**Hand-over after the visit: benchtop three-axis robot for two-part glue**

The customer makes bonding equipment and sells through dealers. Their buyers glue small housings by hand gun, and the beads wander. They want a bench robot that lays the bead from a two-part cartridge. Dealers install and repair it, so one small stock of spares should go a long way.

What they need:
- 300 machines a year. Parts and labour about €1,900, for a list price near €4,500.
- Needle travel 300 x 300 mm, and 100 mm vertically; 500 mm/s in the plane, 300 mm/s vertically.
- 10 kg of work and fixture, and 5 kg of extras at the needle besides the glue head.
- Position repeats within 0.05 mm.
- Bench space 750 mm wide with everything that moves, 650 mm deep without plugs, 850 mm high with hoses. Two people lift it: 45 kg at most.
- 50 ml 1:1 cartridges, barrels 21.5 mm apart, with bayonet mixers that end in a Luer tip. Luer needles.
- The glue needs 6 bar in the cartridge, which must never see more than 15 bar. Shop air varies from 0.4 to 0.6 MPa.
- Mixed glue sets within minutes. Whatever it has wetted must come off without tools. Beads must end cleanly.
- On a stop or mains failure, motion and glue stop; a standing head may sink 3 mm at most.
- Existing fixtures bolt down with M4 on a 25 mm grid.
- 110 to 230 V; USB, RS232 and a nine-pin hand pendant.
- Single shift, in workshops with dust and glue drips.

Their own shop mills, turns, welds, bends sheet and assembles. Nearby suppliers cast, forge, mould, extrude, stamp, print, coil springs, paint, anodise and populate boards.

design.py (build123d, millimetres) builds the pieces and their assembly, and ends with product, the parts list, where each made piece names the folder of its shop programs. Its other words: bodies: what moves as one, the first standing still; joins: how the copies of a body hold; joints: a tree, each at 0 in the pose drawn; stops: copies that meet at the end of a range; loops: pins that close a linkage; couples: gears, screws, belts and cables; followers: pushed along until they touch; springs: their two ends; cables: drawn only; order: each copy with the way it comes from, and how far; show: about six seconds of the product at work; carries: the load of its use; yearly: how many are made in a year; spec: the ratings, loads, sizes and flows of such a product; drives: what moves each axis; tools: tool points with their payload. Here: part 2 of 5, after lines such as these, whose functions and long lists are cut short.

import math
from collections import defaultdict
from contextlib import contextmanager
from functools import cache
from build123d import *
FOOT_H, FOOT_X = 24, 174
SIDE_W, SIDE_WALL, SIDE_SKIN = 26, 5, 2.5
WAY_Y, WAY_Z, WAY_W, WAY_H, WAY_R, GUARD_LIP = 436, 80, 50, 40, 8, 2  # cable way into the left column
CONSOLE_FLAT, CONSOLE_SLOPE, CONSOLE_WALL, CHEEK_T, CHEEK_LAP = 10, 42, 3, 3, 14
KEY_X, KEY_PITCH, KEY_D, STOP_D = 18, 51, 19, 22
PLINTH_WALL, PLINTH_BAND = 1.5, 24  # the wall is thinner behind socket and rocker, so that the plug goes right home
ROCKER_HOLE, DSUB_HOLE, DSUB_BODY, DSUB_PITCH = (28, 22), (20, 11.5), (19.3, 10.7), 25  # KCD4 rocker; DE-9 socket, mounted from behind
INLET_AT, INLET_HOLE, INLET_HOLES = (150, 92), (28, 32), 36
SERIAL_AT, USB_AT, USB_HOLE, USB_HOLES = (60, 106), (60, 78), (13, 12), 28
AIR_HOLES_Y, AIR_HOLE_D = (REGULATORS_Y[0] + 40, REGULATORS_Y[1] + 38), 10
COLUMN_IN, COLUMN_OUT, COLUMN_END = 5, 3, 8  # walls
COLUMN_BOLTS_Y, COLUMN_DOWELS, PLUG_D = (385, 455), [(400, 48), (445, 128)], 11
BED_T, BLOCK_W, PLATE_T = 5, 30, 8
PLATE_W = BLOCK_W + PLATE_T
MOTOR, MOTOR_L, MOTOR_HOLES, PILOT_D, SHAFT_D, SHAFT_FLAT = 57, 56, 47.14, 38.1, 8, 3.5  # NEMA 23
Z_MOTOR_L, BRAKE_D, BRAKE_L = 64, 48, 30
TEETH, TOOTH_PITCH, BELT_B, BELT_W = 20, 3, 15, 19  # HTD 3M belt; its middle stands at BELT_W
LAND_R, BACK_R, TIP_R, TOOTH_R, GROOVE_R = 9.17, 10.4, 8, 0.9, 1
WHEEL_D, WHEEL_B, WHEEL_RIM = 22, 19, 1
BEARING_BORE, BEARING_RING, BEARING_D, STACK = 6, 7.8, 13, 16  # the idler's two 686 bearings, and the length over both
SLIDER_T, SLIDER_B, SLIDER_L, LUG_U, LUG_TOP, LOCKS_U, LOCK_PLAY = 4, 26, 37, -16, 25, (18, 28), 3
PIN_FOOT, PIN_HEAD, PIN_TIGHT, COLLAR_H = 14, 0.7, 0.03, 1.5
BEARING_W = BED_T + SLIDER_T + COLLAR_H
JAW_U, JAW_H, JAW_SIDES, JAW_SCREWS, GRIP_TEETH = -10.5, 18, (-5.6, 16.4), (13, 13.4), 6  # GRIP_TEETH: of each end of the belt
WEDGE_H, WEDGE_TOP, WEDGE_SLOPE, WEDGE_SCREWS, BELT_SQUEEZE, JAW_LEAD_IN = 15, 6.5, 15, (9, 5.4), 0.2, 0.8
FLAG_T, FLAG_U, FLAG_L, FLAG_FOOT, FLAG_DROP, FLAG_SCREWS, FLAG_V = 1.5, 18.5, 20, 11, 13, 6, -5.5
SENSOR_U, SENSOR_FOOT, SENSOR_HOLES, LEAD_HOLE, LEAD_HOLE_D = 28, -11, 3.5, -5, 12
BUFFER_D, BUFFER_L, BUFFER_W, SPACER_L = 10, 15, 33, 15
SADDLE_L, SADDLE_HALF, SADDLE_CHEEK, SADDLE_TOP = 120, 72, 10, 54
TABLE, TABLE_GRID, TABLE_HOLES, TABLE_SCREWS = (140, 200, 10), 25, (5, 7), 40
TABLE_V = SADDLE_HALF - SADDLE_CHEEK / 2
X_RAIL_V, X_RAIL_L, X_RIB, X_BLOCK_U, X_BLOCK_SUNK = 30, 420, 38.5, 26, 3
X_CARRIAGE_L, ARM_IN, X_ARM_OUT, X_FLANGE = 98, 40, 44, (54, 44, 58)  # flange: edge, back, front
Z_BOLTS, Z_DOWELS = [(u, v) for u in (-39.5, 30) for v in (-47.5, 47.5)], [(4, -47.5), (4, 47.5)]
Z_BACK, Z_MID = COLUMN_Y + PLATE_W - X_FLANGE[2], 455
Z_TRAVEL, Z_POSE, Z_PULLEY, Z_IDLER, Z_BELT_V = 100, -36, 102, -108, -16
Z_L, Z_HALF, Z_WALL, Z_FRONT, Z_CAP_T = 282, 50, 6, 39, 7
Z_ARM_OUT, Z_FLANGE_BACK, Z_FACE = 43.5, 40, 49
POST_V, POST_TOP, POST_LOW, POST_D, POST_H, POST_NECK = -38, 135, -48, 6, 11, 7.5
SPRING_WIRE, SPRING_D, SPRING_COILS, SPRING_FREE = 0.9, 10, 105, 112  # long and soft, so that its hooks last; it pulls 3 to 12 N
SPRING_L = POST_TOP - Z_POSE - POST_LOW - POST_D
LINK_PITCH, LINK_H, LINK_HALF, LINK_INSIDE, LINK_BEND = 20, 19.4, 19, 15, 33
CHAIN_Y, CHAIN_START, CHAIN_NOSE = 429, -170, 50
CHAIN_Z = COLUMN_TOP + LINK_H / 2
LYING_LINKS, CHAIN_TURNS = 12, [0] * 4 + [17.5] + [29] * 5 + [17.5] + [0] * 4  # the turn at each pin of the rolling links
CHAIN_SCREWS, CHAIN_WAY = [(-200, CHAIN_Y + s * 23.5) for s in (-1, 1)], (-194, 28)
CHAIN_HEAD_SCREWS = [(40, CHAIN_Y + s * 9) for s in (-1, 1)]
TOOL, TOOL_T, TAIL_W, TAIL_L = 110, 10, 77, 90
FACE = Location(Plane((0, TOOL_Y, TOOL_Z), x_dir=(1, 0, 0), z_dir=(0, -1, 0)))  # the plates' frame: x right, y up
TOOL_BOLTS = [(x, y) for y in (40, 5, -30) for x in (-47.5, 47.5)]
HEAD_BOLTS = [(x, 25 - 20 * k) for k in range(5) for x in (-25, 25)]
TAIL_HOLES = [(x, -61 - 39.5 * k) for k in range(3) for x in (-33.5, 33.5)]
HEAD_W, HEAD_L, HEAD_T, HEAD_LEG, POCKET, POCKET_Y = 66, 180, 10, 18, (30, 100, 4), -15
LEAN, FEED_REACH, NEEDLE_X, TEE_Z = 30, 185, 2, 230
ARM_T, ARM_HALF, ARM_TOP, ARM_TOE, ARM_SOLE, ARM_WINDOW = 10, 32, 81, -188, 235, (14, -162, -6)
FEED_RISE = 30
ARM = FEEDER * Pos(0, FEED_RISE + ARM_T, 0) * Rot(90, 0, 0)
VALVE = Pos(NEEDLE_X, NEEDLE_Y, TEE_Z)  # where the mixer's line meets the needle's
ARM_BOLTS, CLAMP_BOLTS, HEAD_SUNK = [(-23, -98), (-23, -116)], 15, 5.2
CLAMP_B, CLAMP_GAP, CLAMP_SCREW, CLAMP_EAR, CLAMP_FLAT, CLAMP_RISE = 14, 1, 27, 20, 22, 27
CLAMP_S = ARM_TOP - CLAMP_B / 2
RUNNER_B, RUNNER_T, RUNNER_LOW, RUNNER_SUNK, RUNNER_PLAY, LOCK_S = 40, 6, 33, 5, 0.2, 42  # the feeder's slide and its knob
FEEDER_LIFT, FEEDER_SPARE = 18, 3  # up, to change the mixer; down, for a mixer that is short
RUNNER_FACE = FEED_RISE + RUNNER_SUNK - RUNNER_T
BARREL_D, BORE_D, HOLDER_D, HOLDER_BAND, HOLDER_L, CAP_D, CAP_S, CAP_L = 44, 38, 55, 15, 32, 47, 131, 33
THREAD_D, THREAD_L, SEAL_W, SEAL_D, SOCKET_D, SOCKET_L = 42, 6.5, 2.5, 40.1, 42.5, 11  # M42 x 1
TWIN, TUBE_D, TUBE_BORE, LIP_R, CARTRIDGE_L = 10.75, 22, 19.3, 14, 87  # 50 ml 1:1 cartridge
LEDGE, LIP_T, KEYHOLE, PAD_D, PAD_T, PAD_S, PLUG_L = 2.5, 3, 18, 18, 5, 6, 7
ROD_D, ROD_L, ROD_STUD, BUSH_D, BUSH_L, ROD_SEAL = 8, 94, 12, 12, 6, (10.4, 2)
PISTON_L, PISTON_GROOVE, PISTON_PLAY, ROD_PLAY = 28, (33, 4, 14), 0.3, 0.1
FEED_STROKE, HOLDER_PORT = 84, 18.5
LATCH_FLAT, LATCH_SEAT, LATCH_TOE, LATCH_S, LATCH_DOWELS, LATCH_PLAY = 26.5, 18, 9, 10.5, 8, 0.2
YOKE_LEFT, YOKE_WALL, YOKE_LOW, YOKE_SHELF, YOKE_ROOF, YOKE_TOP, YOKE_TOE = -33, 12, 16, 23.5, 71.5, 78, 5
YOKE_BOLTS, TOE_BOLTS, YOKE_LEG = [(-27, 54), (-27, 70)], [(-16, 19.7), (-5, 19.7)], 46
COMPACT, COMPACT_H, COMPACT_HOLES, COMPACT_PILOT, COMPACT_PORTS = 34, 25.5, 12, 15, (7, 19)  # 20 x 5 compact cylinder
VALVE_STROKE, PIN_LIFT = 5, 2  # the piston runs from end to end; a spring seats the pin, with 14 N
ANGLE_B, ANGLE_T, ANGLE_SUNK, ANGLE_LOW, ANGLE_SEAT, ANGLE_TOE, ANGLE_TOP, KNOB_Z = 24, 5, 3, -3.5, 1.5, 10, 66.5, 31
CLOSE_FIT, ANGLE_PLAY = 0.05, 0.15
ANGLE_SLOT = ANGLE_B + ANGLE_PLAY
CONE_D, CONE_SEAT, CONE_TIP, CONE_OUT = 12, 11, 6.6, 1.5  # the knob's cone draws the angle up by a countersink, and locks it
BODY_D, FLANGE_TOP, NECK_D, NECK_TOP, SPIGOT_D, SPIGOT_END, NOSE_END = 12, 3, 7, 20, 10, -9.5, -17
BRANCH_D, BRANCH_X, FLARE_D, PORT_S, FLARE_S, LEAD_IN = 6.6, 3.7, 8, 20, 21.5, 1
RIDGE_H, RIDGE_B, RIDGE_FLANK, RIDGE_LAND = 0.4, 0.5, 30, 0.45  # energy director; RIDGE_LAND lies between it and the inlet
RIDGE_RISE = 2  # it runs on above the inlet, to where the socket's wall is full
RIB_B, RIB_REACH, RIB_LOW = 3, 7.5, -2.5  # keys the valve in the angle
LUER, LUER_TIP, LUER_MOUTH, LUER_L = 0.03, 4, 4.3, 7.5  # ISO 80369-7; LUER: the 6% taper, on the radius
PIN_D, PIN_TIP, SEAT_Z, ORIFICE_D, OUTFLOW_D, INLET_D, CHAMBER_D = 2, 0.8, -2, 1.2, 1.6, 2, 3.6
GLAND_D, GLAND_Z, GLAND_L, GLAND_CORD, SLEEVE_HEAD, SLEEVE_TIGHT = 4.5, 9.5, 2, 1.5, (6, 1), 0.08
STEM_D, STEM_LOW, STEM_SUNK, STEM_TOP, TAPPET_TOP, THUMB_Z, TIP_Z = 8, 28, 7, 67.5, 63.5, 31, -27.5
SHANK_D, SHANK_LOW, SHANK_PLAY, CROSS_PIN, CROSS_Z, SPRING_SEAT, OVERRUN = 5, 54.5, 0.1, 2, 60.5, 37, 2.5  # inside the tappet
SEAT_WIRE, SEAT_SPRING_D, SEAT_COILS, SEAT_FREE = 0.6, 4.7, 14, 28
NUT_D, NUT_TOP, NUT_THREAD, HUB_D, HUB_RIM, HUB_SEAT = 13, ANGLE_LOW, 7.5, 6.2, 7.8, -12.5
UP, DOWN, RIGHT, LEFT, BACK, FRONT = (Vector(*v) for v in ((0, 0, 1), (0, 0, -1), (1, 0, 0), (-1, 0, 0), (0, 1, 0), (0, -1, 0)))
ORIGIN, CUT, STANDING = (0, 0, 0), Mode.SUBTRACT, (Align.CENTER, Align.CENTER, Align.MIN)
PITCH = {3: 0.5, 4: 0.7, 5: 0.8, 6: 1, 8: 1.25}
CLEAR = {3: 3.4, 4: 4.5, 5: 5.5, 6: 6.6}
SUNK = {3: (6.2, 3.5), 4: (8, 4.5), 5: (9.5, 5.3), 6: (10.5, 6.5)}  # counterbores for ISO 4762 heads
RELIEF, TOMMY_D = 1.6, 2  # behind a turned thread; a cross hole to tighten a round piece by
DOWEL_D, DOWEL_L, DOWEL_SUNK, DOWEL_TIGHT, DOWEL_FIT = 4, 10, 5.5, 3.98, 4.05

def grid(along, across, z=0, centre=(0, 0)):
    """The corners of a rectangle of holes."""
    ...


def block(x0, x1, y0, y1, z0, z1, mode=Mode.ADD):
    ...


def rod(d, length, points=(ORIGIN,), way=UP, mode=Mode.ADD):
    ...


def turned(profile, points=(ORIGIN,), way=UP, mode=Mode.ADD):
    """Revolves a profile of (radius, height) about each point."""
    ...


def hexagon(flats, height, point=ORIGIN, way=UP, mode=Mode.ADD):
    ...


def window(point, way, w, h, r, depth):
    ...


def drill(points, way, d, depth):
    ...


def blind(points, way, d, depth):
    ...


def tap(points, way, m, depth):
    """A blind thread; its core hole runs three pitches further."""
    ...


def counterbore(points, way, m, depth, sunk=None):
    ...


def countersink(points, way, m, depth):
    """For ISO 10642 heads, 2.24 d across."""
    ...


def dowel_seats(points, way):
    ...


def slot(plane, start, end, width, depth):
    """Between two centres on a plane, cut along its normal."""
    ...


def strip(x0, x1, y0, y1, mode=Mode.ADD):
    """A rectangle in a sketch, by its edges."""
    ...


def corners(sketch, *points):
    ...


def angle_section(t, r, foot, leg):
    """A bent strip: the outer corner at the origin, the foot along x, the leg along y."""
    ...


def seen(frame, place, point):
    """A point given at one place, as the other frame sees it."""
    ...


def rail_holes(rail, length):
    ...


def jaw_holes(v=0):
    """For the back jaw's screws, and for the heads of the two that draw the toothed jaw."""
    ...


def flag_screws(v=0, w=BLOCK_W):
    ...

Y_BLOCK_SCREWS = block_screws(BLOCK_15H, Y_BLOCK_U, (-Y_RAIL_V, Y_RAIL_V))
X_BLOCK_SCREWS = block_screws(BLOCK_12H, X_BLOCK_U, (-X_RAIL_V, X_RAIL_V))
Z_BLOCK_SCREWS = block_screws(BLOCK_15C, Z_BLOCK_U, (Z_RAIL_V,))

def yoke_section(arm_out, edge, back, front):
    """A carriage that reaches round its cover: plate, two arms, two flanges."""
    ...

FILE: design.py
@cache
def make_saddle():
    with BuildPart() as saddle:
        block(-SADDLE_L / 2, SADDLE_L / 2, -SADDLE_HALF, SADDLE_HALF, BLOCK_W, SADDLE_TOP)
        block(-SADDLE_L, SADDLE_L, SADDLE_CHEEK - SADDLE_HALF, SADDLE_HALF - SADDLE_CHEEK, PLATE_W, SADDLE_TOP, CUT)
        counterbore(Y_BLOCK_SCREWS, DOWN, 3, PLATE_T)
        jaw_holes()
        drill(flag_screws(), UP, 3, PLATE_T)
        tap(grid(2 * TABLE_SCREWS, 2 * TABLE_V, SADDLE_TOP), DOWN, 5, 12)
        dowel_seats(grid(0, 2 * TABLE_V, SADDLE_TOP), DOWN)
    return saddle.part


@cache
def make_table():
    with BuildPart() as table:
        with BuildSketch():
            RectangleRounded(*TABLE[:2], 2)
        extrude(amount=TABLE[2])
        with GridLocations(TABLE_GRID, TABLE_GRID, *TABLE_HOLES):
            drill([ORIGIN], UP, 4, TABLE[2])
        countersink(grid(2 * TABLE_SCREWS, 2 * TABLE_V, TABLE[2]), DOWN, 5, TABLE[2])
        drill(grid(0, 2 * TABLE_V), UP, DOWEL_FIT, TABLE[2])
    return table.part


@cache
def make_x_carriage():
    front = X_FLANGE[2]
    with BuildPart() as carriage:
        extrude(Plane.YZ * yoke_section(X_ARM_OUT, *X_FLANGE), X_CARRIAGE_L / 2, both=True)
        counterbore(X_BLOCK_SCREWS, DOWN, 3, PLATE_T, X_BLOCK_SUNK)
        jaw_holes()
        drill(flag_screws(), UP, 3, PLATE_T)
        drill(X_BLOCK_SCREWS, UP, SUNK[3][0], front - PLATE_W)
        drill([(u, v, front) for u, v in Z_BOLTS], DOWN, 5, front - X_FLANGE[1])
        dowel_seats([(u, v, front) for u, v in Z_DOWELS], DOWN)
    return carriage.part


@cache
def make_z_carriage():
    with BuildPart() as carriage:
        extrude(Plane.YZ * yoke_section(Z_ARM_OUT, TOOL / 2, Z_FLANGE_BACK, Z_FACE), TOOL / 2, both=True)
        counterbore(Z_BLOCK_SCREWS, DOWN, 3, PLATE_T)
        jaw_holes(Z_BELT_V)
        drill([(y, x, Z_FACE) for x, y in TOOL_BOLTS], DOWN, 5, Z_FACE - Z_FLANGE_BACK)
        drill([(POST_LOW, POST_V, BLOCK_W), *flag_screws(Z_BELT_V)], UP, 3, PLATE_T)
    return carriage.part


# ================================================================ belt drive
JAW_L = 2 * GRIP_TEETH * TOOTH_PITCH
JAW_GROOVES = [(k + 0.5) * TOOTH_PITCH for k in range(-GRIP_TEETH, GRIP_TEETH)]
TOOTH_MID, JAW_ROOF = TIP_R + TOOTH_R, WEDGE_H - JAW_H
WEDGE_BACK = [(LAND_R - WEDGE_TOP, JAW_ROOF), (LAND_R - WEDGE_TOP - WEDGE_H * math.tan(math.radians(WEDGE_SLOPE)), -JAW_H)]


def wedge_screws(z=0):
    return grid(2 * WEDGE_SCREWS[0], 0, z, (0, WEDGE_SCREWS[1]))


@cache
def make_toothed_jaw():
    """A wedge: two screws draw it up into the back jaw, where it squeezes both ends of the belt."""
    with BuildPart() as jaw:
        with BuildSketch(Plane.YZ):
            Polygon(*WEDGE_BACK, (LAND_R, -JAW_H), (LAND_R, JAW_ROOF), align=None)
        extrude(amount=JAW_L / 2, both=True)
        with BuildSketch(), Locations(*[(u, TOOTH_MID + GROOVE_R) for u in JAW_GROOVES]):
            SlotCenterToCenter(2 * GROOVE_R, 2 * GROOVE_R, 90)
        extrude(amount=-JAW_H, mode=CUT)
        tap(wedge_screws(JAW_ROOF), DOWN, 3, 8)
    return jaw.part


@cache
def make_back_jaw():
    """A channel over belt and wedge."""
    wall = BACK_R - BELT_SQUEEZE
    with BuildPart() as jaw:
        with BuildSketch(Plane.YZ) as section:
            strip(*JAW_SIDES, -JAW_H, 0)
            Polygon(*WEDGE_BACK, (wall, -JAW_H), (wall, JAW_ROOF), align=None, mode=CUT)
            chamfer(corners(section, (wall, -JAW_H)), JAW_LEAD_IN)
        extrude(amount=JAW_L / 2, both=True)
        drill(wedge_screws(), DOWN, 3.8, -JAW_ROOF)
        tap(grid(2 * JAW_SCREWS[0], 0, 0, (0, JAW_SCREWS[1])), DOWN, 3, 9)
    return jaw.part


@cache
def make_flag():
    with BuildPart() as flag:
        extrude(Plane.YZ * angle_section(FLAG_T, FLAG_T, FLAG_FOOT + FLAG_T / 2, FLAG_DROP), FLAG_L / 2, both=True)
        drill(grid(2 * FLAG_SCREWS, 0, 0, (0, FLAG_T / 2 - FLAG_V)), UP, CLEAR[3], FLAG_T)
    return flag.part


SLIDER_PIN = SLIDER_T - LUG_U  # from the lug's outer face


@cache
def make_tension_block():
    r = PIN_FOOT / 2
    with BuildPart() as slider:
        extrude(Plane.XZ * angle_section(SLIDER_T, SLIDER_T, SLIDER_PIN + SLIDER_L, LUG_TOP - BED_T), SLIDER_B / 2, both=True)
        with BuildSketch(), Locations((SLIDER_PIN + sum(LOCKS_U) / 2, 0)):
            SlotCenterToCenter(LOCKS_U[1] - LOCKS_U[0] + 2 * LOCK_PLAY, CLEAR[3])
        extrude(amount=SLIDER_T, mode=CUT)
        turned([(0, 0), (r + PIN_HEAD, 0), (r, PIN_HEAD), (r, SLIDER_T), (0, SLIDER_T)], [(SLIDER_PIN, 0, 0)], mode=CUT)
        drill([(0, 0, BELT_W - BED_T)], RIGHT, 4, SLIDER_T)
    return slider.part


@cache
def make_idler_pin():
    """Its wide foot is pressed in from below, up to the countersunk head; the bed then shuts it in."""
    foot, r, top = (PIN_FOOT + PIN_TIGHT) / 2, BEARING_BORE / 2, COLLAR_H + STACK - 0.2
    with BuildPart() as pin:
        turned([(0, 0.1 - SLIDER_T), (foot + PIN_HEAD - 0.3, 0.1 - SLIDER_T), (foot + PIN_HEAD - 0.3, 0.3 - SLIDER_T), (foot, PIN_HEAD - SLIDER_T),
                (foot, -0.3), (foot - 0.2, 0), (BEARING_RING / 2, 0), (BEARING_RING / 2, COLLAR_H), (r, COLLAR_H), (r, top - 0.3), (r - 0.3, top),
                (0, top)])
        tap([(0, 0, top)], DOWN, 3, 7)
    return pin.part


def stud(m, length, shoulder, way):
    """A turned thread's profile, from its shoulder's relief to the axis at its tip."""
    r, root = m / 2, m / 2 - 0.8 * PITCH[m]
    return [(x, shoulder + way * z) for x, z in ((root, 0), (root, RELIEF), (r, RELIEF), (r, length - r + root), (root, length), (0, length))]


@cache
def make_spring_post():
    r = POST_D / 2
    with BuildPart() as post:
        turned([(0, POST_H), (r - 0.5, POST_H), (r, POST_H - 0.5), (r, POST_NECK + 1), (r - 1, POST_NECK + 1), (r - 1, POST_NECK - 1),
                (r, POST_NECK - 1), (r, 0), *stud(3, 6, 0, -1)])
        drill([(r, 0, 3)], LEFT, TOMMY_D, POST_D)
    return post.part


@cache
def make_balance_spring():
    with BuildPart() as spring:
        rod(SPRING_D, SPRING_L)
        drill([ORIGIN], UP, SPRING_D - 2 * SPRING_WIRE, SPRING_L)
    return spring.part


# ================================================================ glue head
@cache
def make_tool_plate():
    half, tail = TOOL / 2, TAIL_W / 2
    with BuildPart() as plate:
        with BuildSketch() as outline:
            Rectangle(TOOL, TOOL)
            chamfer(outline.vertices(), 2)
            strip(-tail, tail, -half - TAIL_L, 0)
            fillet(corners(outline, *[(s * tail, y) for s in (-1, 1) for y in (-half, -half - TAIL_L)]), 3.5)
        extrude(amount=TOOL_T)
        counterbore([(x, y, TOOL_T) for x, y in TOOL_BOLTS], DOWN, 5, TOOL_T)
        drill([(x, y, 0) for x, y in HEAD_BOLTS], UP, 5, TOOL_T)
        drill([(x, y, 0) for x, y in TAIL_HOLES], UP, 4, TOOL_T)
    return plate.part


HEAD = FACE * Pos(0, 0, TOOL_T)
HEAD_BACK_BOLTS = [(p.X, p.Y, 0) for p in [*[seen(HEAD, ARM, (*b, 0)) for b in ARM_BOLTS], *[seen(HEAD, VALVE, (x, 0, z)) for x, z in YOKE_BOLTS]]]


@cache
def make_head_plate():
    top, half = TOOL / 2, HEAD_W / 2
    leg = NEEDLE_X + YOKE_LEFT + YOKE_WALL
    with BuildPart() as plate:
        with BuildSketch() as outline:
            strip(-half, half, top - HEAD_L, top)
            strip(-half, leg, top - HEAD_L - HEAD_LEG, 0)  # carries the valve bracket
            fillet(corners(outline, (leg, top - HEAD_L)), 3.5)
        extrude(amount=HEAD_T)
        window((0, POCKET_Y, HEAD_T), DOWN, *POCKET[:2], 3.5, POCKET[2])
        counterbore([(x, y, HEAD_T) for x, y in HEAD_BOLTS], DOWN, 5, HEAD_T)
        counterbore(HEAD_BACK_BOLTS, UP, 4, HEAD_T, HEAD_SUNK)
    return plate.part


ARM_TOE_BOLTS = [(p.X, p.Y, 0) for p in [seen(ARM, VALVE, (x, 0, z)) for x, z in TOE_BOLTS]]


@cache
def make_feeder_arm():
    """x across the arm, y up the cylinder's line."""
    slope, lean = math.tan(math.radians(LEAN)), math.cos(math.radians(LEAN))
    sole = lambda x: (ARM_SOLE - ARM.position.Z) / lean + x * slope
    half, low, high = ARM_WINDOW
    with BuildPart() as arm:
        with BuildSketch():
            Polygon((-ARM_HALF, ARM_TOP), (-ARM_HALF, ARM_TOE), ((ARM_TOE - sole(0)) / slope, ARM_TOE), (ARM_HALF, sole(ARM_HALF)),
                    (ARM_HALF, ARM_TOP), align=None)
            with Locations((0, (low + high) / 2)):
                RectangleRounded(2 * half, high - low, 5.5, mode=CUT)
        extrude(amount=ARM_T)
        tap([(x, y, 0) for x, y in ARM_BOLTS], UP, 4, 6.3)
        window((0, ARM_TOP, ARM_T), DOWN, RUNNER_B + RUNNER_PLAY, 2 * (ARM_TOP - RUNNER_LOW + FEEDER_SPARE + 5.5), 5.5, RUNNER_SUNK)
        slot(Plane.XY, (0, LOCK_S - FEEDER_SPARE), (0, LOCK_S + FEEDER_LIFT - (CLEAR[5] - 5) / 2), CLEAR[5], ARM_T)
        counterbore(ARM_TOE_BOLTS, UP, 3, ARM_T)
    return arm.part


RUNNER_BOLTS = grid(2 * CLAMP_BOLTS, 0, CLAMP_S, (0, RUNNER_FACE + RUNNER_T))


@cache
def make_feeder_slide():
    with BuildPart() as slide:
        block(-RUNNER_B / 2, RUNNER_B / 2, RUNNER_FACE, RUNNER_FACE + RUNNER_T, RUNNER_LOW, ARM_TOP)
        countersink(RUNNER_BOLTS, FRONT, 4, RUNNER_T)
        drill([(0, RUNNER_FACE, LOCK_S)], BACK, 5, RUNNER_T)
    return slide.part


@cache
def make_clamp_base():
    """About the cylinder's axis; y toward the arm."""
    with BuildPart() as clamp:
        with BuildSketch():
            strip(-ARM_HALF, ARM_HALF, CLAMP_GAP / 2, RUNNER_FACE)
            Circle(BARREL_D / 2, mode=CUT)
        extrude(amount=CLAMP_B / 2, both=True)
        tap(grid(2 * CLAMP_SCREW, 0, 0, (0, CLAMP_GAP / 2)), BACK, 4, 11)
        tap(grid(2 * CLAMP_BOLTS, 0, 0, (0, RUNNER_FACE)), FRONT, 4, 7.6)
    return clamp.part


@cache
def make_clamp_cap():
    with BuildPart() as clamp:
        with BuildSketch() as outline:
            strip(-ARM_HALF, ARM_HALF, -CLAMP_EAR, -CLAMP_GAP / 2)
            strip(-CLAMP_FLAT - 1, CLAMP_FLAT + 1, -CLAMP_RISE, -CLAMP_GAP / 2)
            chamfer(corners(outline, (-CLAMP_FLAT - 1, -CLAMP_RISE), (CLAMP_FLAT + 1, -CLAMP_RISE)), 1)
            Circle(BARREL_D / 2, mode=CUT)
        extrude(amount=CLAMP_B / 2, both=True)
        drill(grid(2 * CLAMP_SCREW, 0, 0, (0, -CLAMP_EAR)), BACK, CLEAR[4], CLAMP_EAR)
    return clamp.part


def barrel_socket(mouth, way):
    """The bore that takes an end of the barrel: seal land, thread, relief, floor."""
    wide, r = SOCKET_D / 2, THREAD_D / 2
    steps = [(wide + 0.4, 0), (wide, 0.7), (wide, SEAL_W), (r, SEAL_W), (r, SEAL_W + THREAD_L), (wide, SEAL_W + THREAD_L), (wide, SOCKET_L),
             (0, SOCKET_L)]
    return [(x, mouth + way * z) for x, z in steps]


HOLDER_FLOOR = HOLDER_L - SOCKET_L
RODS = grid(0, 2 * TWIN)
LATCH_PINS = grid(0, 2 * LATCH_DOWELS, LATCH_S, (-LATCH_SEAT, 0))


def flange_seat(entry=0):
    """The stepped seat for the flange of a 50 ml cartridge; entry: how far it is open to the left."""
    for z, height, radius in ((0, LEDGE + LIP_T, TUBE_D / 2 + 0.3), (LEDGE, LIP_T, LIP_R + 0.2)):
        with BuildSketch(Plane.XY.offset(z)) as outline:
            SlotCenterToCenter(2 * TWIN, 2 * radius, 90)
            if entry:
                strip(-entry, 0, -TWIN - radius, TWIN + radius)
        extrude(outline.sketch, height, mode=CUT)


@cache
def make_cartridge_holder():
    r = HOLDER_D / 2
    with BuildPart() as holder:
        turned([(0, 0), (r - 0.5, 0), (r, 0.5), (r, HOLDER_BAND), (CAP_D / 2 - 0.5, HOLDER_L), *barrel_socket(HOLDER_L, -1)])
        flange_seat(r)
        block(-r, -LATCH_TOE, -r, r, 0, LEDGE + LIP_T, CUT)
        block(-r, -LATCH_SEAT, -r, r, 0, HOLDER_BAND, CUT)
        drill(RODS, UP, PAD_D + 1, PAD_S + PAD_T)
        drill(RODS, UP, ROD_D + 0.4, HOLDER_FLOOR)
        drill(grid(0, 2 * TWIN, HOLDER_FLOOR), DOWN, ROD_SEAL[0], BUSH_L + ROD_SEAL[1])
        drill(grid(0, 2 * TWIN, HOLDER_FLOOR), DOWN, BUSH_D, BUSH_L)
        drill([(HOLDER_PORT, 0, 0)], UP, 5, 6)
        drill([(HOLDER_PORT, 0, 0)], UP, 5 - PITCH[5], HOLDER_FLOOR)
        tap([(-LATCH_SEAT, 0, LATCH_S)], RIGHT, 4, 9)
        dowel_seats(LATCH_PINS, RIGHT)
    return holder.part


BARREL_L = CAP_S - HOLDER_L


@cache
def make_barrel():
    r, end = THREAD_D / 2, SEAL_W + THREAD_L
    spigot = [(BARREL_D / 2, 0), (SEAL_D / 2, 0), (SEAL_D / 2, SEAL_W), (r, SEAL_W), (r, end - 0.7), (r - 0.7, end), (BORE_D / 2 + 0.6, end),
              (BORE_D / 2, end - 1.6)]
    with BuildPart() as barrel:
        turned([*[(x, -z) for x, z in spigot], *[(x, BARREL_L + z) for x, z in reversed(spigot)]])
    return barrel.part


@cache
def make_cylinder_cap():
    r = CAP_D / 2
    with BuildPart() as cap:
        turned([(0, CAP_L), (r - 0.8, CAP_L), (r, CAP_L - 0.8), (r, 0.5), (r - 0.5, 0), *barrel_socket(0, 1)])
        drill([(0, 0, CAP_L)], DOWN, 5, 6)
        drill([(0, 0, CAP_L)], DOWN, 5 - PITCH[5], CAP_L)
    return cap.part


@cache
def make_piston():
    r, (root, wide, middle) = (BORE_D - PISTON_PLAY) / 2, PISTON_GROOVE
    with BuildPart() as piston:
        turned([(0, 0), (r - 0.6, 0), (r, 1), (r, middle - wide / 2), (root / 2, middle - wide / 2), (root / 2, middle + wide / 2),
                (r, middle + wide / 2), (r, PISTON_L - 1), (r - 0.6, PISTON_L), (0, PISTON_L)])
        tap(RODS, UP, 5, ROD_STUD + 1)
    return piston.part


@cache
def make_push_rod():
    r = (ROD_D - ROD_PLAY) / 2
    with BuildPart() as push_rod:
        turned([(0, 0), (r - 0.5, 0), (r, 1.4), (r, ROD_L), *stud(5, ROD_STUD, ROD_L, 1)])
        tap([ORIGIN], UP, 4, 9)
        drill([(r, 0, ROD_L - 3)], LEFT, TOMMY_D, ROD_D)  # never reaches the seal
    return push_rod.part


@cache
def make_push_pad():
    r = PAD_D / 2
    with BuildPart() as pad:
        turned([(0, 0), (r - 0.6, 0), (r, 0.6), (r, PAD_T), (0, PAD_T)])
        countersink([ORIGIN], UP, 4, PAD_T)
    return pad.part


@cache
def make_cartridge_latch():
    """It closes the holder's ledge, so that the flange bears all round; two dowels carry its share of the thrust."""
    r = HOLDER_D / 2
    with BuildPart() as latch:
        with BuildSketch():
            Circle(r)
            strip(-LATCH_FLAT, -LATCH_TOE - LATCH_PLAY, -r, r, Mode.INTERSECT)
        extrude(amount=HOLDER_BAND - LATCH_PLAY)
        block(-LATCH_SEAT, 0, -r, r, LEDGE + LIP_T - LATCH_PLAY, HOLDER_BAND, CUT)
        flange_seat()
        drill([(-LATCH_SEAT, 0, LATCH_S)], LEFT, CLEAR[4], r)
        blind(LATCH_PINS, LEFT, DOWEL_FIT, DOWEL_L - DOWEL_SUNK + 1)
    return latch.part


COMPACT_BOLTS = [(-s * COMPACT_HOLES, s * COMPACT_HOLES, YOKE_ROOF) for s in (-1, 1)]


@cache
def make_valve_bracket():
    half, wall = COMPACT / 2, YOKE_LEFT + YOKE_WALL
    with BuildPart() as bracket:
        with BuildSketch(Plane.XZ.offset(half)) as outline:
            strip(YOKE_LEFT, wall, YOKE_LOW, YOKE_TOP)
            strip(YOKE_LEFT, half, YOKE_ROOF, YOKE_TOP)
            strip(YOKE_LEFT, YOKE_TOE, YOKE_LOW, YOKE_SHELF)
        extrude(amount=-half - FEED_RISE)
        block(YOKE_LEFT, wall, FEED_RISE, FEED_RISE + ARM_T, YOKE_LEG, YOKE_TOP)  # reaches back to the head plate
        fillet([e for e in bracket.edges().filter_by(Axis.X) if math.dist((e.center().Y, e.center().Z), (FEED_RISE, YOKE_LEG)) < 0.01], 5.5)
        block(YOKE_LEFT, YOKE_LEFT + ANGLE_SUNK, -ANGLE_SLOT / 2, ANGLE_SLOT / 2, YOKE_LOW, YOKE_TOP, CUT)
        drill([(YOKE_LEFT, 0, KNOB_Z)], RIGHT, 5, YOKE_WALL)
        drill([(0, 0, YOKE_ROOF)], UP, COMPACT_PILOT + CLOSE_FIT, YOKE_TOP - YOKE_ROOF)
        drill(COMPACT_BOLTS, UP, CLEAR[4], YOKE_TOP - YOKE_ROOF)
        drill([(-COMPACT_HOLES, COMPACT_HOLES, YOKE_LOW)], UP, SUNK[4][0], YOKE_SHELF - YOKE_LOW)  # lets the left screw and its key through
        drill([(0, 0, YOKE_LOW)], UP, NECK_D + 0.2, NECK_TOP + SLEEVE_HEAD[1] + 0.3 - YOKE_LOW)
        drill([(0, 0, YOKE_LOW)], UP, CLEAR[3], YOKE_SHELF - YOKE_LOW)
        tap([(x, FEED_RISE + ARM_T, z) for x, z in YOKE_BOLTS], FRONT, 4, 8)
        tap([(x, FEED_RISE, z) for x, z in TOE_BOLTS], FRONT, 3, 7)
    return bracket.part


ANGLE_X = YOKE_LEFT + ANGLE_SUNK - ANGLE_T


@cache
def make_needle_angle():
    with BuildPart() as angle:
        with BuildSketch(Plane.XZ):
            strip(ANGLE_X, ANGLE_X + ANGLE_T, ANGLE_LOW, ANGLE_TOP)
            strip(ANGLE_X, ANGLE_TOE, ANGLE_LOW, ANGLE_SEAT)
        extrude(amount=ANGLE_B / 2, both=True)
        slot(Plane.YZ.offset(ANGLE_X), (0, KNOB_Z), (0, ANGLE_TOP), CLEAR[5], ANGLE_T)  # open at the top: the angle draws off the knob's stud
        turned([(0, 0), (CONE_SEAT / 2, 0), (0, CONE_SEAT / 2)], [(ANGLE_X, 0, KNOB_Z)], RIGHT, CUT)
        drill([(0, 0, ANGLE_LOW)], UP, SPIGOT_D + CLOSE_FIT, ANGLE_T)
        slot(Plane.XY.offset(ANGLE_LOW), (0, 0), (-RIB_REACH, 0), RIB_B + 0.1, ANGLE_T)
    return angle.part


@cache
def make_knob_cone():
    """It stands on the knob's hub."""
    r, height = CONE_D / 2, CONE_OUT + (CONE_SEAT - CONE_TIP) / 2
    with BuildPart() as cone:
        turned([(0, 0), (r, 0), (r, height - r + CONE_TIP / 2), (CONE_TIP / 2, height), (0, height)])
        drill([ORIGIN], UP, 5, height)
    return cone.part


MIXER_WAY = Vector(math.sin(math.radians(LEAN)), 0, math.cos(math.radians(LEAN)))
# The valve's passages as (radius, height)
# The glue sweeps a chamber round the pin up to the seal; the inlet stays open to it, and takes back what the closing pin displaces.
CHAMBER = [(0, SEAT_Z), (ORIFICE_D / 2, SEAT_Z), (CHAMBER_D / 2 - 0.1, SEAT_Z + (CHAMBER_D - ORIFICE_D) / 2 - 0.1), (CHAMBER_D / 2, GLAND_Z),
           (GLAND_D / 2, GLAND_Z), (GLAND_D / 2, NECK_TOP - 1), (GLAND_D / 2 + 0.3, NECK_TOP), (0, NECK_TOP)]
OUTFLOW = [(0, NOSE_END), (OUTFLOW_D / 2, NOSE_END), (ORIFICE_D / 2, SEAT_Z), (0, SEAT_Z)]
INLET_Z, INLET_MOUTH = BRANCH_X / math.tan(math.radians(LEAN)), INLET_D / MIXER_WAY.X
NOSE_ROOT = LUER_TIP / 2 + LUER * (RIB_LOW - NOSE_END)
SPIGOT_CORE = [(LUER_TIP / 2, NOSE_END), (SPIGOT_D / 2 - 1.3, NOSE_END), (SPIGOT_D / 2 - 1.5, RIB_LOW), (NOSE_ROOT, RIB_LOW)]  # male Luer taper


def valve_inlet(mode):
    with BuildSketch(Plane.YZ.offset(BRANCH_X)) as mouth, Locations((0, INLET_Z)):
        SlotOverall(INLET_MOUTH, INLET_D, 90)
    extrude(mouth.sketch, PIN_D / 2 - BRANCH_X, mode=mode)


def weld_ridge():
    """The energy director, a closed ring round the inlet: the weld melts it into the mixer's socket."""
    for out, flank, mode in ((RIDGE_LAND + RIDGE_B, RIDGE_FLANK, Mode.ADD), (RIDGE_LAND, -RIDGE_FLANK, CUT)):
        with BuildSketch(Plane.YZ.offset(BRANCH_X)) as foot, Locations((0, INLET_Z + RIDGE_RISE / 2)):
            SlotOverall(INLET_MOUTH + RIDGE_RISE + 2 * out, INLET_D + 2 * out, 90)
        extrude(foot.sketch, RIDGE_H, taper=flank, mode=mode)


@cache
def make_valve_body():
    """Mixed glue sets in it, so it is moulded, and thrown away like the mixer, with its socket, pin, seal and sleeve."""
    r = SPIGOT_D / 2  # M10 x 1
    with BuildPart() as body:
        turned([(0, NECK_TOP), (NECK_D / 2 - 0.3, NECK_TOP), (NECK_D / 2, NECK_TOP - 1), (NECK_D / 2, FLANGE_TOP), (BODY_D / 2, FLANGE_TOP - 0.3),
                (BODY_D / 2, ANGLE_SEAT), (r, ANGLE_SEAT), (r, SPIGOT_END + 0.6), (r - 0.6, SPIGOT_END), (NOSE_ROOT, SPIGOT_END),
                (NOSE_ROOT, NOSE_END), (0, NOSE_END)])
        with BuildSketch(Plane.YZ), Locations((0, INLET_Z + 1)):  # the pad for the mixer's socket
            SlotOverall(11.5, BRANCH_D - 0.2, 90)
        extrude(amount=BRANCH_X)
        weld_ridge()
        block(-RIB_REACH, 1 - r, -RIB_B / 2, RIB_B / 2, RIB_LOW, ANGLE_SEAT)
        for profile in (CHAMBER, OUTFLOW, SPIGOT_CORE):
            turned(profile, mode=CUT)
        valve_inlet(CUT)
    return body.part


BRANCH = Rot(0, LEAN, 0)
MIXER_PORT = [(0, 0), (INLET_D / 2 - 0.1, 0), (INLET_D / 2 + 0.05, PORT_S - LUER_L), (LUER_MOUTH / 2 - LUER * LUER_L, PORT_S - LUER_L),
              (LUER_MOUTH / 2, PORT_S), (LUER_MOUTH / 2 + LEAD_IN, FLARE_S), (0, FLARE_S)]


def branch_foot():
    """Cuts the faces that meet the valve body's pad and flange."""
    with Locations(BRANCH.inverse()):
        block(-PORT_S, BRANCH_X, -BRANCH_D, BRANCH_D, -PORT_S, PORT_S, CUT)
        block(-PORT_S, PORT_S, -BRANCH_D, BRANCH_D, -PORT_S, FLANGE_TOP, CUT)

@cache
def make_mixer_socket():
    """The valve's branch, with a female Luer taper behind a wide lead-in."""
    # moulded apart from the body, and welded to it
    with BuildPart() as socket:
        turned([(0, 0), (BRANCH_D / 2 - 0.2, 0), (BRANCH_D / 2, PORT_S - 0.5), (FLARE_D / 2, FLARE_S - 0.5), (FLARE_D / 2, FLARE_S), (0, FLARE_S)])
        turned(MIXER_PORT, mode=CUT)
        branch_foot()
    return socket.part


@cache
def make_seal_sleeve():
    """Pressed into the valve's neck: it closes the gland and guides the pin."""
    r, low, (head, high) = (GLAND_D + SLEEVE_TIGHT) / 2, GLAND_Z + GLAND_L, SLEEVE_HEAD
    with BuildPart() as sleeve:
        turned([(0, low), (r - 0.15, low), (r, low + 0.6), (r, NECK_TOP), (head / 2, NECK_TOP), (head / 2, NECK_TOP + high), (0, NECK_TOP + high)])
        drill([(0, 0, low)], UP, PIN_D + 0.1, NECK_TOP)
    return sleeve.part


@cache
def make_tappet():
    """It floats on its stem, and so follows the pin."""
    r, seat = STEM_D / 2, (PIN_D + CLOSE_FIT) / 2
    with BuildPart() as tappet:
        turned([(0, STEM_LOW + seat + LEAD_IN), (seat + LEAD_IN, STEM_LOW), (r - 0.5, STEM_LOW), (r, STEM_LOW + 0.5), (r, TAPPET_TOP), (0, TAPPET_TOP)])
        blind([(0, 0, STEM_LOW)], UP, 2 * seat, STEM_SUNK)
        drill([(r, 0, THUMB_Z)], LEFT, 3, STEM_D)
        drill([(0, 0, TAPPET_TOP)], DOWN, SHANK_D + SHANK_PLAY, TAPPET_TOP - SPRING_SEAT)
        drill([(r, 0, CROSS_Z)], LEFT, CROSS_PIN - 0.02, STEM_D)
    return tappet.part


STEM_SLOT_B = 2.5
STEM_SLOT = (CROSS_Z - VALVE_STROKE + PIN_LIFT + (STEM_SLOT_B - CROSS_PIN) / 2, CROSS_Z + OVERRUN)


@cache
def make_tappet_stem():
    """Its slot takes the tappet along for the last of the stroke only."""
    r, collar = SHANK_D / 2, TAPPET_TOP + OVERRUN
    with BuildPart() as stem:
        turned([(0, SHANK_LOW), (r - 0.3, SHANK_LOW), (r, SHANK_LOW + 0.3), (r, collar), (STEM_D / 2, collar), (STEM_D / 2, STEM_TOP),
                *stud(4, 7, STEM_TOP, 1)])
        slot(Plane.YZ.offset(-r), *[(0, z) for z in STEM_SLOT], STEM_SLOT_B, SHANK_D)
    return stem.part


@cache
def make_seat_spring():
    with BuildPart() as spring:
        rod(SEAT_SPRING_D, SHANK_LOW - SPRING_SEAT)
        drill([ORIGIN], UP, SEAT_SPRING_D - 2 * SEAT_WIRE, SHANK_LOW - SPRING_SEAT)
    return spring.part


@cache
def make_valve_pin():
    """Its cone lies in the valve's seat; its top stands against the bottom of the tappet's hole."""
    r, tip, top = PIN_D / 2, SEAT_Z - (ORIFICE_D - PIN_TIP) / 2, STEM_LOW + STEM_SUNK + 0.2
    with BuildPart() as pin:
        turned([(0, tip), (PIN_TIP / 2, tip), (r, tip + r - PIN_TIP / 2), (r, top - 0.8), (r - 0.3, top), (0, top)])
    return pin.part


@cache
def make_needle_nut():
    """It clamps the valve's flange to the angle; by then its lip has drawn the needle's soft hub 1 mm past first touch on the taper."""
    r, major, core, low = NUT_D / 2, SPIGOT_D / 2, SPIGOT_D / 2 - 0.5, HUB_SEAT - 1
    with BuildPart() as nut:
        turned([(major, NUT_TOP), (r - 0.4, NUT_TOP), (r, NUT_TOP - 0.4), (r, low + 0.8), (r - 0.8, low), (HUB_D / 2 + 0.15, low),
                (HUB_D / 2 + 0.15, HUB_SEAT),
                (core, HUB_SEAT), (core, NUT_TOP - NUT_THREAD), (major, NUT_TOP - NUT_THREAD)])  # M10 x 1, knurled
    return nut.part


# ================================================================ standard parts
HEADS = {"ISO4762": {3: (5.5, 3, 2.5), 4: (7, 4, 3), 5: (8.5, 5, 4), 6: (10, 6, 5)},
         "ISO7380": {3: (5.7, 1.65, 2), 4: (7.6, 2.2, 2.5), 5: (9.5, 2.75, 3)},
         "ISO10642": {3: (6.72, 1.86, 2), 4: (8.96, 2.48, 2.5), 5: (11.2, 3.1, 3)}}  # across, high, key
SCREW_KINDS = {"Cap": "ISO4762", "Button": "ISO7380", "Countersunk": "ISO10642"}


@cache
def make_screw(kind, m, length):
    (d, h, key), r = HEADS[SCREW_KINDS[kind]][m], m / 2
    head = {"Cap": [(r, 0), (d / 2, 0), (d / 2, 0.9 * h), (0.45 * d, h), (0, h)],
            "Button": [(r, 0), (d / 2, 0), (d / 2, 0.15 * h), (0.45 * d, 0.4 * h), (0.22 * d, h), (0, h)],
            "Countersunk": [(r, -h), (d / 2, 0), (0, 0)]}[kind]
    with BuildPart() as screw:
        turned([(0, -length), (0.77 * r, -length), (r, 0.12 * m - length), *head])
        hexagon(key, 0.55 * h, (0, 0, head[-1][1]), DOWN, CUT)
    return screw.part


@cache
def make_set_screw():
    with BuildPart() as screw:
        rod(4, 4, way=DOWN)
        hexagon(2, 1.5, way=DOWN, mode=CUT)
    return screw.part


@cache
def make_ring(outside, bore, height):
    with BuildPart() as ring:
        rod(outside, height)
        drill([ORIGIN], UP, bore, height)
    return ring.part


@cache
def make_pin(d, length):
    with BuildPart() as pin:
        rod(d, length)
        chamfer(pin.edges().filter_by(GeomType.CIRCLE), 0.4)
    return pin.part


@cache
def make_nut(flats, bore, height):
    with BuildPart() as nut:
        hexagon(flats, height)
        drill([ORIGIN], UP, bore, height)
    return nut.part


@cache
def make_o_ring(bore, cord):
    with BuildPart() as ring:
        Torus((bore + cord) / 2, cord / 2)
    return ring.part


# ================================================================ bought units, by their catalogue sizes
FOOT_STUD, BUFFER_STUD = 14, 6


@cache
def make_foot():
    with BuildPart() as foot:
        turned([(0, 0), (9, 0), (20, FOOT_H - 4), (20, FOOT_H), (3, FOOT_H), (3, FOOT_H + FOOT_STUD), (0, FOOT_H + FOOT_STUD)])
    return foot.part


@cache
def make_buffer():
    with BuildPart() as buffer:
        rod(BUFFER_D, BUFFER_L)
        fillet(buffer.edges().sort_by(Axis.Z)[-1], 1.5)
        rod(4, BUFFER_STUD, way=DOWN)
    return buffer.part


@cache
def make_buffer_spacer():
    with BuildPart() as spacer:
        hexagon(8, SPACER_L)
        rod(4, BUFFER_STUD, way=DOWN)
        drill([(0, 0, SPACER_L)], DOWN, 4, BUFFER_STUD + 2)
    return spacer.part


@cache
def make_hole_plug():
    with BuildPart() as plug:
        turned([(0, 0.8), (PLUG_D / 2, 0.8), (PLUG_D / 2 + 1, 0), (PLUG_D / 2, 0), (PLUG_D / 2, -COLUMN_OUT), (PLUG_D / 2 + 0.3, -COLUMN_OUT),
                (PLUG_D / 2 - 0.4, -7), (PLUG_D / 2 - 0.9, -7), (PLUG_D / 2 - 0.9, -0.5), (0, -0.5)])
        with Locations((0, 0, -7.5)), PolarLocations(0, 2, 0, 180):  # four spring fingers
            Box(PLUG_D + 2, 1.5, 7, align=STANDING, mode=CUT)
    return plug.part


@cache
def make_grommet():
    r = AIR_HOLE_D / 2
    with BuildPart() as grommet:
        turned([(3.2, 1.5), (r + 2, 1.5), (r + 2, 0), (r, 0), (r, -SIDE_W), (r + 0.7, -SIDE_W), (r - 0.7, -SIDE_W - 3), (3.2, -SIDE_W - 3)])
    return grommet.part


@cache
def make_edge_guard():
    """Lines a cable way of the left column."""
    with BuildPart() as guard:
        for z, height, grow in ((0, 1, GUARD_LIP), (-COLUMN_IN, COLUMN_IN, 0), (-COLUMN_IN - 1.5, 1.5, 0.7)):
            with BuildSketch(Plane.XY.offset(z)):
                RectangleRounded(WAY_W + 2 * grow, WAY_H + 2 * grow, WAY_R + grow)
            extrude(amount=height)
        window((0, 0, 1), DOWN, WAY_W - 3, WAY_H - 3, WAY_R - 1.5, 2 * COLUMN_IN)
    return guard.part


def rail_section(rail, play=0.0):
    width, height, _ = rail
    with BuildSketch() as section:
        strip(-width / 2 - play, width / 2 + play, 0, height + play)
        with Locations((-width / 2 - play, height - 2.5), (width / 2 + play, height - 2.5)):
            Circle(1.1, mode=CUT)
    return section.sketch


RAIL_SUNK = 4.5


@cache
def make_rail(rail, length):
    with BuildPart() as bar:
        extrude(Plane.YZ * rail_section(rail), length / 2, both=True)
        holes = [(u, 0, rail[1]) for u in rail_holes(rail, length)]
        drill(holes, DOWN, 3.5, rail[1])
        drill(holes, DOWN, 6, RAIL_SUNK)
    return bar.part


@cache
def make_guide_block(guide, rail):
    width, length, height, gap, across, along, deep = guide
    with BuildPart() as carriage:
        block(-length / 2, length / 2, 0.3 - width / 2, width / 2 - 0.3, gap, height - 0.4)  # end caps with wipers
        block(7 - length / 2, length / 2 - 7, -width / 2, width / 2, gap, height)
        extrude(Plane.YZ * rail_section(rail, 0.04), length, both=True, mode=CUT)
        drill(grid(along, across, height), DOWN, 3, deep)
    return carriage.part


MOTOR_FLANGE, ROTOR = 5, (34, -46, -12)


@cache
def make_motor(brake=False):
    """The mounting face is z = 0; the plug sits on the -x side."""
    length = Z_MOTOR_L if brake else MOTOR_L
    with BuildPart() as motor:
        with BuildSketch():
            RectangleRounded(MOTOR, MOTOR, 4)
        extrude(amount=-length)
        for x, y, _ in grid(MOTOR_HOLES, MOTOR_HOLES):
            window((x * 1.2, y * 1.2, -MOTOR_FLANGE), DOWN, 19, 19, 4.5, length)
        drill(grid(MOTOR_HOLES, MOTOR_HOLES), DOWN, CLEAR[4], MOTOR_FLANGE)
        rod(PILOT_D, 1.6)
        block(-MOTOR / 2 - 7, -MOTOR / 2, -8, 8, 2 - length, 12 - length)
        if brake:
            rod(BRAKE_D, BRAKE_L, [(0, 0, -length)], DOWN)
            block(-6, 6, -MOTOR / 2, 2 - BRAKE_D / 2, -length - 14, -length - 6)  # the brake's plug
        drill([(0, 0, ROTOR[1] - 0.2)], UP, ROTOR[0] + 0.4, ROTOR[2] - ROTOR[1] + 0.4)
        drill([(0, 0, 2 - length)], UP, SHAFT_D + 0.06, length)
    return motor.part


@cache
def make_rotor():
    with BuildPart() as rotor:
        rod(SHAFT_D, MOTOR_L + 21, [(0, 0, 3 - MOTOR_L)])
        chamfer(rotor.edges().sort_by(Axis.Z)[-1], 0.5)
        rod(ROTOR[0], ROTOR[2] - ROTOR[1], [(0, 0, ROTOR[1])])
        block(SHAFT_FLAT, SHAFT_D, -SHAFT_D, SHAFT_D, 8, 25, CUT)
        block(-SHAFT_D, SHAFT_D, SHAFT_FLAT, SHAFT_D, 8, 25, CUT)
    return rotor.part


def toothed_wheel():
    with BuildSketch() as teeth:
        Circle(LAND_R)
        with PolarLocations(TOOTH_MID, TEETH):
            Circle(GROOVE_R, mode=CUT)
    extrude(teeth.sketch, WHEEL_B / 2, both=True)
    rod(WHEEL_D, WHEEL_RIM, [(0, 0, -WHEEL_B / 2), (0, 0, WHEEL_B / 2 - WHEEL_RIM)])


@cache
def make_pulley():
    with BuildPart() as pulley:
        toothed_wheel()
        drill([(0, 0, -WHEEL_B / 2)], UP, SHAFT_D, WHEEL_B)
        for way in (RIGHT, BACK):
            drill([ORIGIN], way, 4, WHEEL_D / 2)
    return pulley.part


@cache
def make_idler():
    """The wheel, with the outer rings and shields of its bearings."""
    with BuildPart() as idler:
        toothed_wheel()
        drill([(0, 0, -WHEEL_B / 2)], UP, BEARING_RING + 0.1, WHEEL_B)
        for w, way in ((BEARING_W, DOWN), (BEARING_W + STACK, UP)):
            drill([(0, 0, w - BELT_W)], way, BEARING_D, WHEEL_B)
    return idler.part


@cache
def make_belt(span):
    """The origin is the motor pulley's middle."""
    # open-ended, its two ends butting between the jaws; drawn as one loop
    runs = [(-k * TOOTH_PITCH, s * TOOTH_MID) for k in range(1, span // TOOTH_PITCH) for s in (-1, 1)]
    with BuildPart() as belt:
        with BuildSketch():
            with Locations((-span / 2, 0)):
                SlotCenterToCenter(span, 2 * BACK_R)
                SlotCenterToCenter(span, 2 * LAND_R, mode=CUT)
            with Locations(*runs):
                Circle(TOOTH_R)
            for x, start in ((0, -90), (-span, 90)):
                with Locations((x, 0)), PolarLocations(TOOTH_MID, TEETH // 2 + 1, start, 180, endpoint=True):
                    Circle(TOOTH_R)
        extrude(amount=BELT_B / 2, both=True)
    return belt.part


SENSOR_BASE, SENSOR_HALF, SENSOR_TAIL, SENSOR_PLUG = 2.5, 6.7, -15, (7, 5, 4.5)  # plug: long, half as wide, high


@cache
def make_home_sensor():
    with BuildPart() as sensor:
        block(-3, 3, -SENSOR_HALF, SENSOR_HALF, 0, 19)
        block(-3, 3, -2.5, 2.5, 10, 19, CUT)
        block(SENSOR_TAIL, -3, -SENSOR_HALF, SENSOR_HALF, 0, SENSOR_BASE)
        block(SENSOR_TAIL - SENSOR_PLUG[0], SENSOR_TAIL, -SENSOR_PLUG[1], SENSOR_PLUG[1], 0, SENSOR_PLUG[2])
        drill(grid(0, 2 * SENSOR_HOLES, 0, (SENSOR_FOOT, 0)), UP, 3.2, SENSOR_BASE)
    return sensor.part


LINK_R, CHEEK, LINK_PIN = LINK_H / 2, 1.9, 6


def inner_cheeks(x, root):
    """The cheeks and pins that the next link snaps over."""
    for s in (-1, 1):
        block(root, x, s * LINK_INSIDE, s * (LINK_INSIDE + CHEEK), -LINK_R, LINK_R)
        rod(LINK_H, CHEEK, [(x, s * LINK_INSIDE, 0)], BACK * s)
        rod(LINK_PIN, LINK_HALF - LINK_INSIDE, [(x, s * LINK_INSIDE, 0)], BACK * s)


def outer_cheeks(far):
    """The cheeks that snap over the last link's pins, and the wall behind them."""
    for s in (-1, 1):
        block(0, far, s * LINK_HALF, s * (LINK_HALF - CHEEK), -LINK_R, LINK_R)
        block(LINK_R + 0.2, far, s * LINK_HALF, s * LINK_INSIDE, -LINK_R, LINK_R)
        rod(LINK_H, CHEEK, [(0, s * LINK_HALF, 0)], FRONT * s)
        drill([(0, s * LINK_HALF, 0)], FRONT * s, LINK_PIN + 0.2, CHEEK)


@cache
def make_chain_link():
    """It bends toward +z until the shoulders meet."""
    stop = LINK_PITCH - LINK_R * math.tan(math.radians(LINK_BEND + 2))
    with BuildPart() as link:
        outer_cheeks(LINK_PITCH - 3)
        block(stop, LINK_PITCH, -LINK_HALF, LINK_HALF, 0, LINK_R, CUT)
        drill([(LINK_PITCH, -LINK_HALF, 0)], BACK, LINK_H + 0.4, 2 * LINK_HALF)
        inner_cheeks(LINK_PITCH, LINK_R + 0.2)
        for s, x0, x1 in ((1, 4, 15), (-1, 2, 18)):  # cross bars
            block(LINK_R + 0.2, x1, -LINK_INSIDE, LINK_INSIDE, s * LINK_R, s * (LINK_R - 1.8))
            block(x0, x1, 0.3 - LINK_INSIDE, LINK_INSIDE - 0.3, s * LINK_R, s * (LINK_R - 1.8))
    return link.part


CHAIN_EAR = 3


def comb(root, tip, z0, z1):
    """Strain relief: a tooth for each cable to be tied to."""
    for y in range(-12, 13, 4):  # the ties are left out
        block(root, tip, y - 1.2, y + 1.2, z0, z1)


@cache
def make_chain_foot():
    """The fixed end: a hood over the beam's cable way. The origin is its pin."""
    ridge = -14
    with BuildPart() as foot:
        with BuildSketch(Plane.XZ):
            Polygon((-CHAIN_NOSE, -LINK_R), (-LINK_R - 0.2, -LINK_R), (-LINK_R - 0.2, LINK_R), (ridge, LINK_R), (-CHAIN_NOSE + 10, 2), align=None)
        extrude(amount=LINK_HALF, both=True)
        with BuildSketch(Plane.XZ):
            Polygon((3 - CHAIN_NOSE, -LINK_R), (0, -LINK_R), (0, LINK_R - 1.8), (ridge, LINK_R - 1.8), (-CHAIN_NOSE + 11, 0.4), align=None)
        extrude(amount=LINK_INSIDE, both=True, mode=CUT)
        inner_cheeks(0, -LINK_R - 0.2)
        block(-12, -9, -LINK_INSIDE, LINK_INSIDE, -5.5, -3.5)
        comb(-9, -2, -5.5, -3.5)
        for x, y in CHAIN_SCREWS:
            x, y = x - CHAIN_START, y - CHAIN_Y
            block(x - 5, x + 5, math.copysign(LINK_HALF, y), y + math.copysign(4, y), -LINK_R, CHAIN_EAR - LINK_R)
            drill([(x, y, -LINK_R)], UP, CLEAR[3], CHAIN_EAR)
    return foot.part


def chain_pins(turns):
    """x, z and heading at each pin of the rolling links, and at the moving end."""
    pins, heading = [], 0
    x, z = CHAIN_START + LYING_LINKS * LINK_PITCH, CHAIN_Z
    for turn in turns:
        heading += turn
        pins.append((x, z, heading))
        x, z = x + LINK_PITCH * math.cos(math.radians(heading)), z + LINK_PITCH * math.sin(math.radians(heading))
    return pins


CHAIN_PINS = chain_pins(CHAIN_TURNS)
CHAIN_END_X, CHAIN_TOP_Z, _ = CHAIN_PINS[-1]
Z_TOP = Z_MID + Z_L / 2
TONGUE = CHAIN_TOP_Z - Z_TOP
TONGUE_SCREWS = [(CHAIN_END_X - x, y - CHAIN_Y, TONGUE) for x, y in CHAIN_HEAD_SCREWS]


@cache
def make_chain_head():
    """The moving end, whose tongue lies under the Z axis's top cap; drawn upside down, like the links of the upper run."""
    reach = TONGUE_SCREWS[0][0] + 5
    with BuildPart() as head:
        outer_cheeks(reach)
        block(CHAIN_END_X - Z_HALF - 0.5, reach, -LINK_HALF, LINK_HALF, -LINK_R, TONGUE, CUT)
        block(LINK_R + 0.2, reach, -LINK_INSIDE, LINK_INSIDE, TONGUE, TONGUE + 3)
        block(LINK_R + 0.2, CHAIN_END_X - Z_HALF - 0.5, -LINK_INSIDE, LINK_INSIDE, -LINK_R, TONGUE)
        comb(reach, reach + 7, TONGUE + 1.4, TONGUE + 3)
        countersink([(x, y, z + 3) for x, y, z in TONGUE_SCREWS], DOWN, 3, 3)
    return head.part


# ---------------------------------------------------------------- panel parts; the panel's face is z = 0
KEY_L, STOP_L = 28, 38


@cache
def make_push_button():
    with BuildPart() as button:
        turned([(0, 1.6), (7.3, 1.6), (7.5, 0.8), (8, 0.8), (8.2, 1.8), (9.8, 1.8), (11, 0.4), (11, 0), (KEY_D / 2, 0), (KEY_D / 2, -16), (8, -16),
                (8, -KEY_L), (0, -KEY_L)])
    return button.part


@cache
def make_stop_collar():
    with BuildPart() as collar:
        turned([(8.1, 13), (11.5, 13), (13, 2), (13, 0), (STOP_D / 2, 0), (STOP_D / 2, -14), (0, -14), (0, 0), (8.1, 0)])
    return collar.part


@cache
def make_stop_head():
    with BuildPart() as head:
        turned([(0, 4), (8, 4), (8, 17), (14.5, 17), (15, 18), (15, 24), (14, 26), (9, 27.5), (0, 28)])
        with PolarLocations(15.9, 12):
            drill([(0, 0, 17)], UP, 3, 11)
    return head.part


@cache
def make_stop_contacts():
    with BuildPart() as contacts:
        block(-15, 15, -14, 14, -CONSOLE_WALL, -STOP_L)
        drill([(0, 0, -CONSOLE_WALL)], DOWN, STOP_D, 12)
    return contacts.part


ROCKER_L = 24


@cache
def make_rocker_frame():
    w, h = ROCKER_HOLE
    with BuildPart() as frame:
        with BuildSketch():
            RectangleRounded(w - 0.2, h - 0.2, 1.6)
        extrude(amount=-ROCKER_L)
        block(-16.5, 16.5, -13.5, 13.5, 0, 2)
        block(-11.6, 11.6, -9.1, 9.1, -8, 2, CUT)
        for s in (-1, 1):  # spring tabs with barbs
            block(s * (w / 2 - 2), s * (w / 2 - 0.9), -5.5, 5.5, -0.5, -16, CUT)
            for k in (-1, 1):
                block(s * (w / 2 - 2), s * w / 2, k * 5, k * 5.5, -0.5, -16, CUT)
            block(s * (w / 2 - 2), s * w / 2, -5.5, 5.5, -0.5, -1, CUT)
            with BuildSketch(Plane.XZ):
                Polygon(*[(s * x, z) for x, z in ((w / 2 - 0.2, -PLINTH_WALL), (w / 2 + 0.5, -PLINTH_WALL), (w / 2 - 0.2, -PLINTH_WALL - 5))[::s]],
                        align=None)
            extrude(amount=5, both=True)
        drill([(0, -10.1, -2)], BACK, 3.1, 20.2)
    return frame.part


@cache
def make_rocker():
    with BuildPart() as rocker:
        with BuildSketch(Plane.XZ):
            Polygon((-10.5, -3), (10.5, -3), (11, 6), (0, 3.5), (-11, 2.6), align=None)
        extrude(amount=9, both=True)
        rod(3, 20, [(0, -10, -2)], BACK)
    return rocker.part


def d_outline(grow):
    with BuildSketch() as outline:
        Polygon((-8.4 - grow, 3.9 + grow), (-7 - grow, -3.9 - grow), (7 + grow, -3.9 - grow), (8.4 + grow, 3.9 + grow), align=None)
        fillet(outline.vertices(), 2 + grow)
    return outline.sketch


DSUB_L, DSUB_FLANGE, DSUB_NUT, JACK_STUD = 10, 1, 3.5, 6


@cache
def make_dsub_shell():
    with BuildPart() as shell:
        with BuildSketch():
            RectangleRounded(31, 12.5, 1.5)
        extrude(amount=DSUB_FLANGE)
        extrude(d_outline(0.5), 7)
        with BuildSketch():
            RectangleRounded(*DSUB_BODY, 2.5)
        extrude(amount=-4)
        extrude(Pos(0, 0, -4) * d_outline(0), 11, mode=CUT)
        extrude(d_outline(0.3), 1, mode=CUT)
        rod(5, DSUB_NUT, grid(DSUB_PITCH, 0), DOWN)  # riveted nuts, M3
        drill(grid(DSUB_PITCH, 0, DSUB_FLANGE), DOWN, 3, DSUB_FLANGE + DSUB_NUT)
    return shell.part


@cache
def make_dsub_insert():
    with BuildPart() as insert:
        extrude(Pos(0, 0, -DSUB_L) * d_outline(0), DSUB_L + 7.2)
        extrude(d_outline(0.3), 1)  # collar, crimped in the shell
        drill([(2.77 * (k - (n - 1) / 2), y, 7.2) for n, y in ((5, 1.42), (4, -1.42)) for k in range(n)], DOWN, 1.2, 5)
    return insert.part


@cache
def make_jack_screw():
    with BuildPart() as screw:
        hexagon(4.75, 4.5)
        drill([(0, 0, 4.5)], DOWN, 2.8, 4)
        rod(3, JACK_STUD, way=DOWN)
    return screw.part


INLET_L, USB_L, FAN_T = 45, 22, 15


@cache
def make_inlet():
    w, h = INLET_HOLE
    with BuildPart() as inlet:
        with BuildSketch():
            RectangleRounded(w - 0.4, h - 0.4, 1.2)
        extrude(amount=-INLET_L)
        with BuildSketch():
            RectangleRounded(INLET_HOLES + 8, h + 3, 4)
        extrude(amount=3)
        window((0, 5, 3), DOWN, 24, 16.5, 3, 17)  # IEC 60320 C14
        window((0, -10, 3), DOWN, 22, 7, 1, 1)  # fuse drawer
        for x, y in ((-7, 3), (0, 7), (7, 3)):
            block(x - 1, x + 1, y - 2, y + 2, -14, -1)
        drill(grid(INLET_HOLES, 0), UP, CLEAR[3], 3)
    return inlet.part


@cache
def make_usb_socket():
    with BuildPart() as socket:
        block(-USB_HOLES / 2 - 4, USB_HOLES / 2 + 4, -5, 5, -8, 0)
        block(-9, 9, -8, 8, -USB_L, 0)
        window(ORIGIN, DOWN, 8.5, 7.8, 1, 9)  # USB type B
        drill(grid(USB_HOLES, 0), DOWN, 3, 8)
    return socket.part
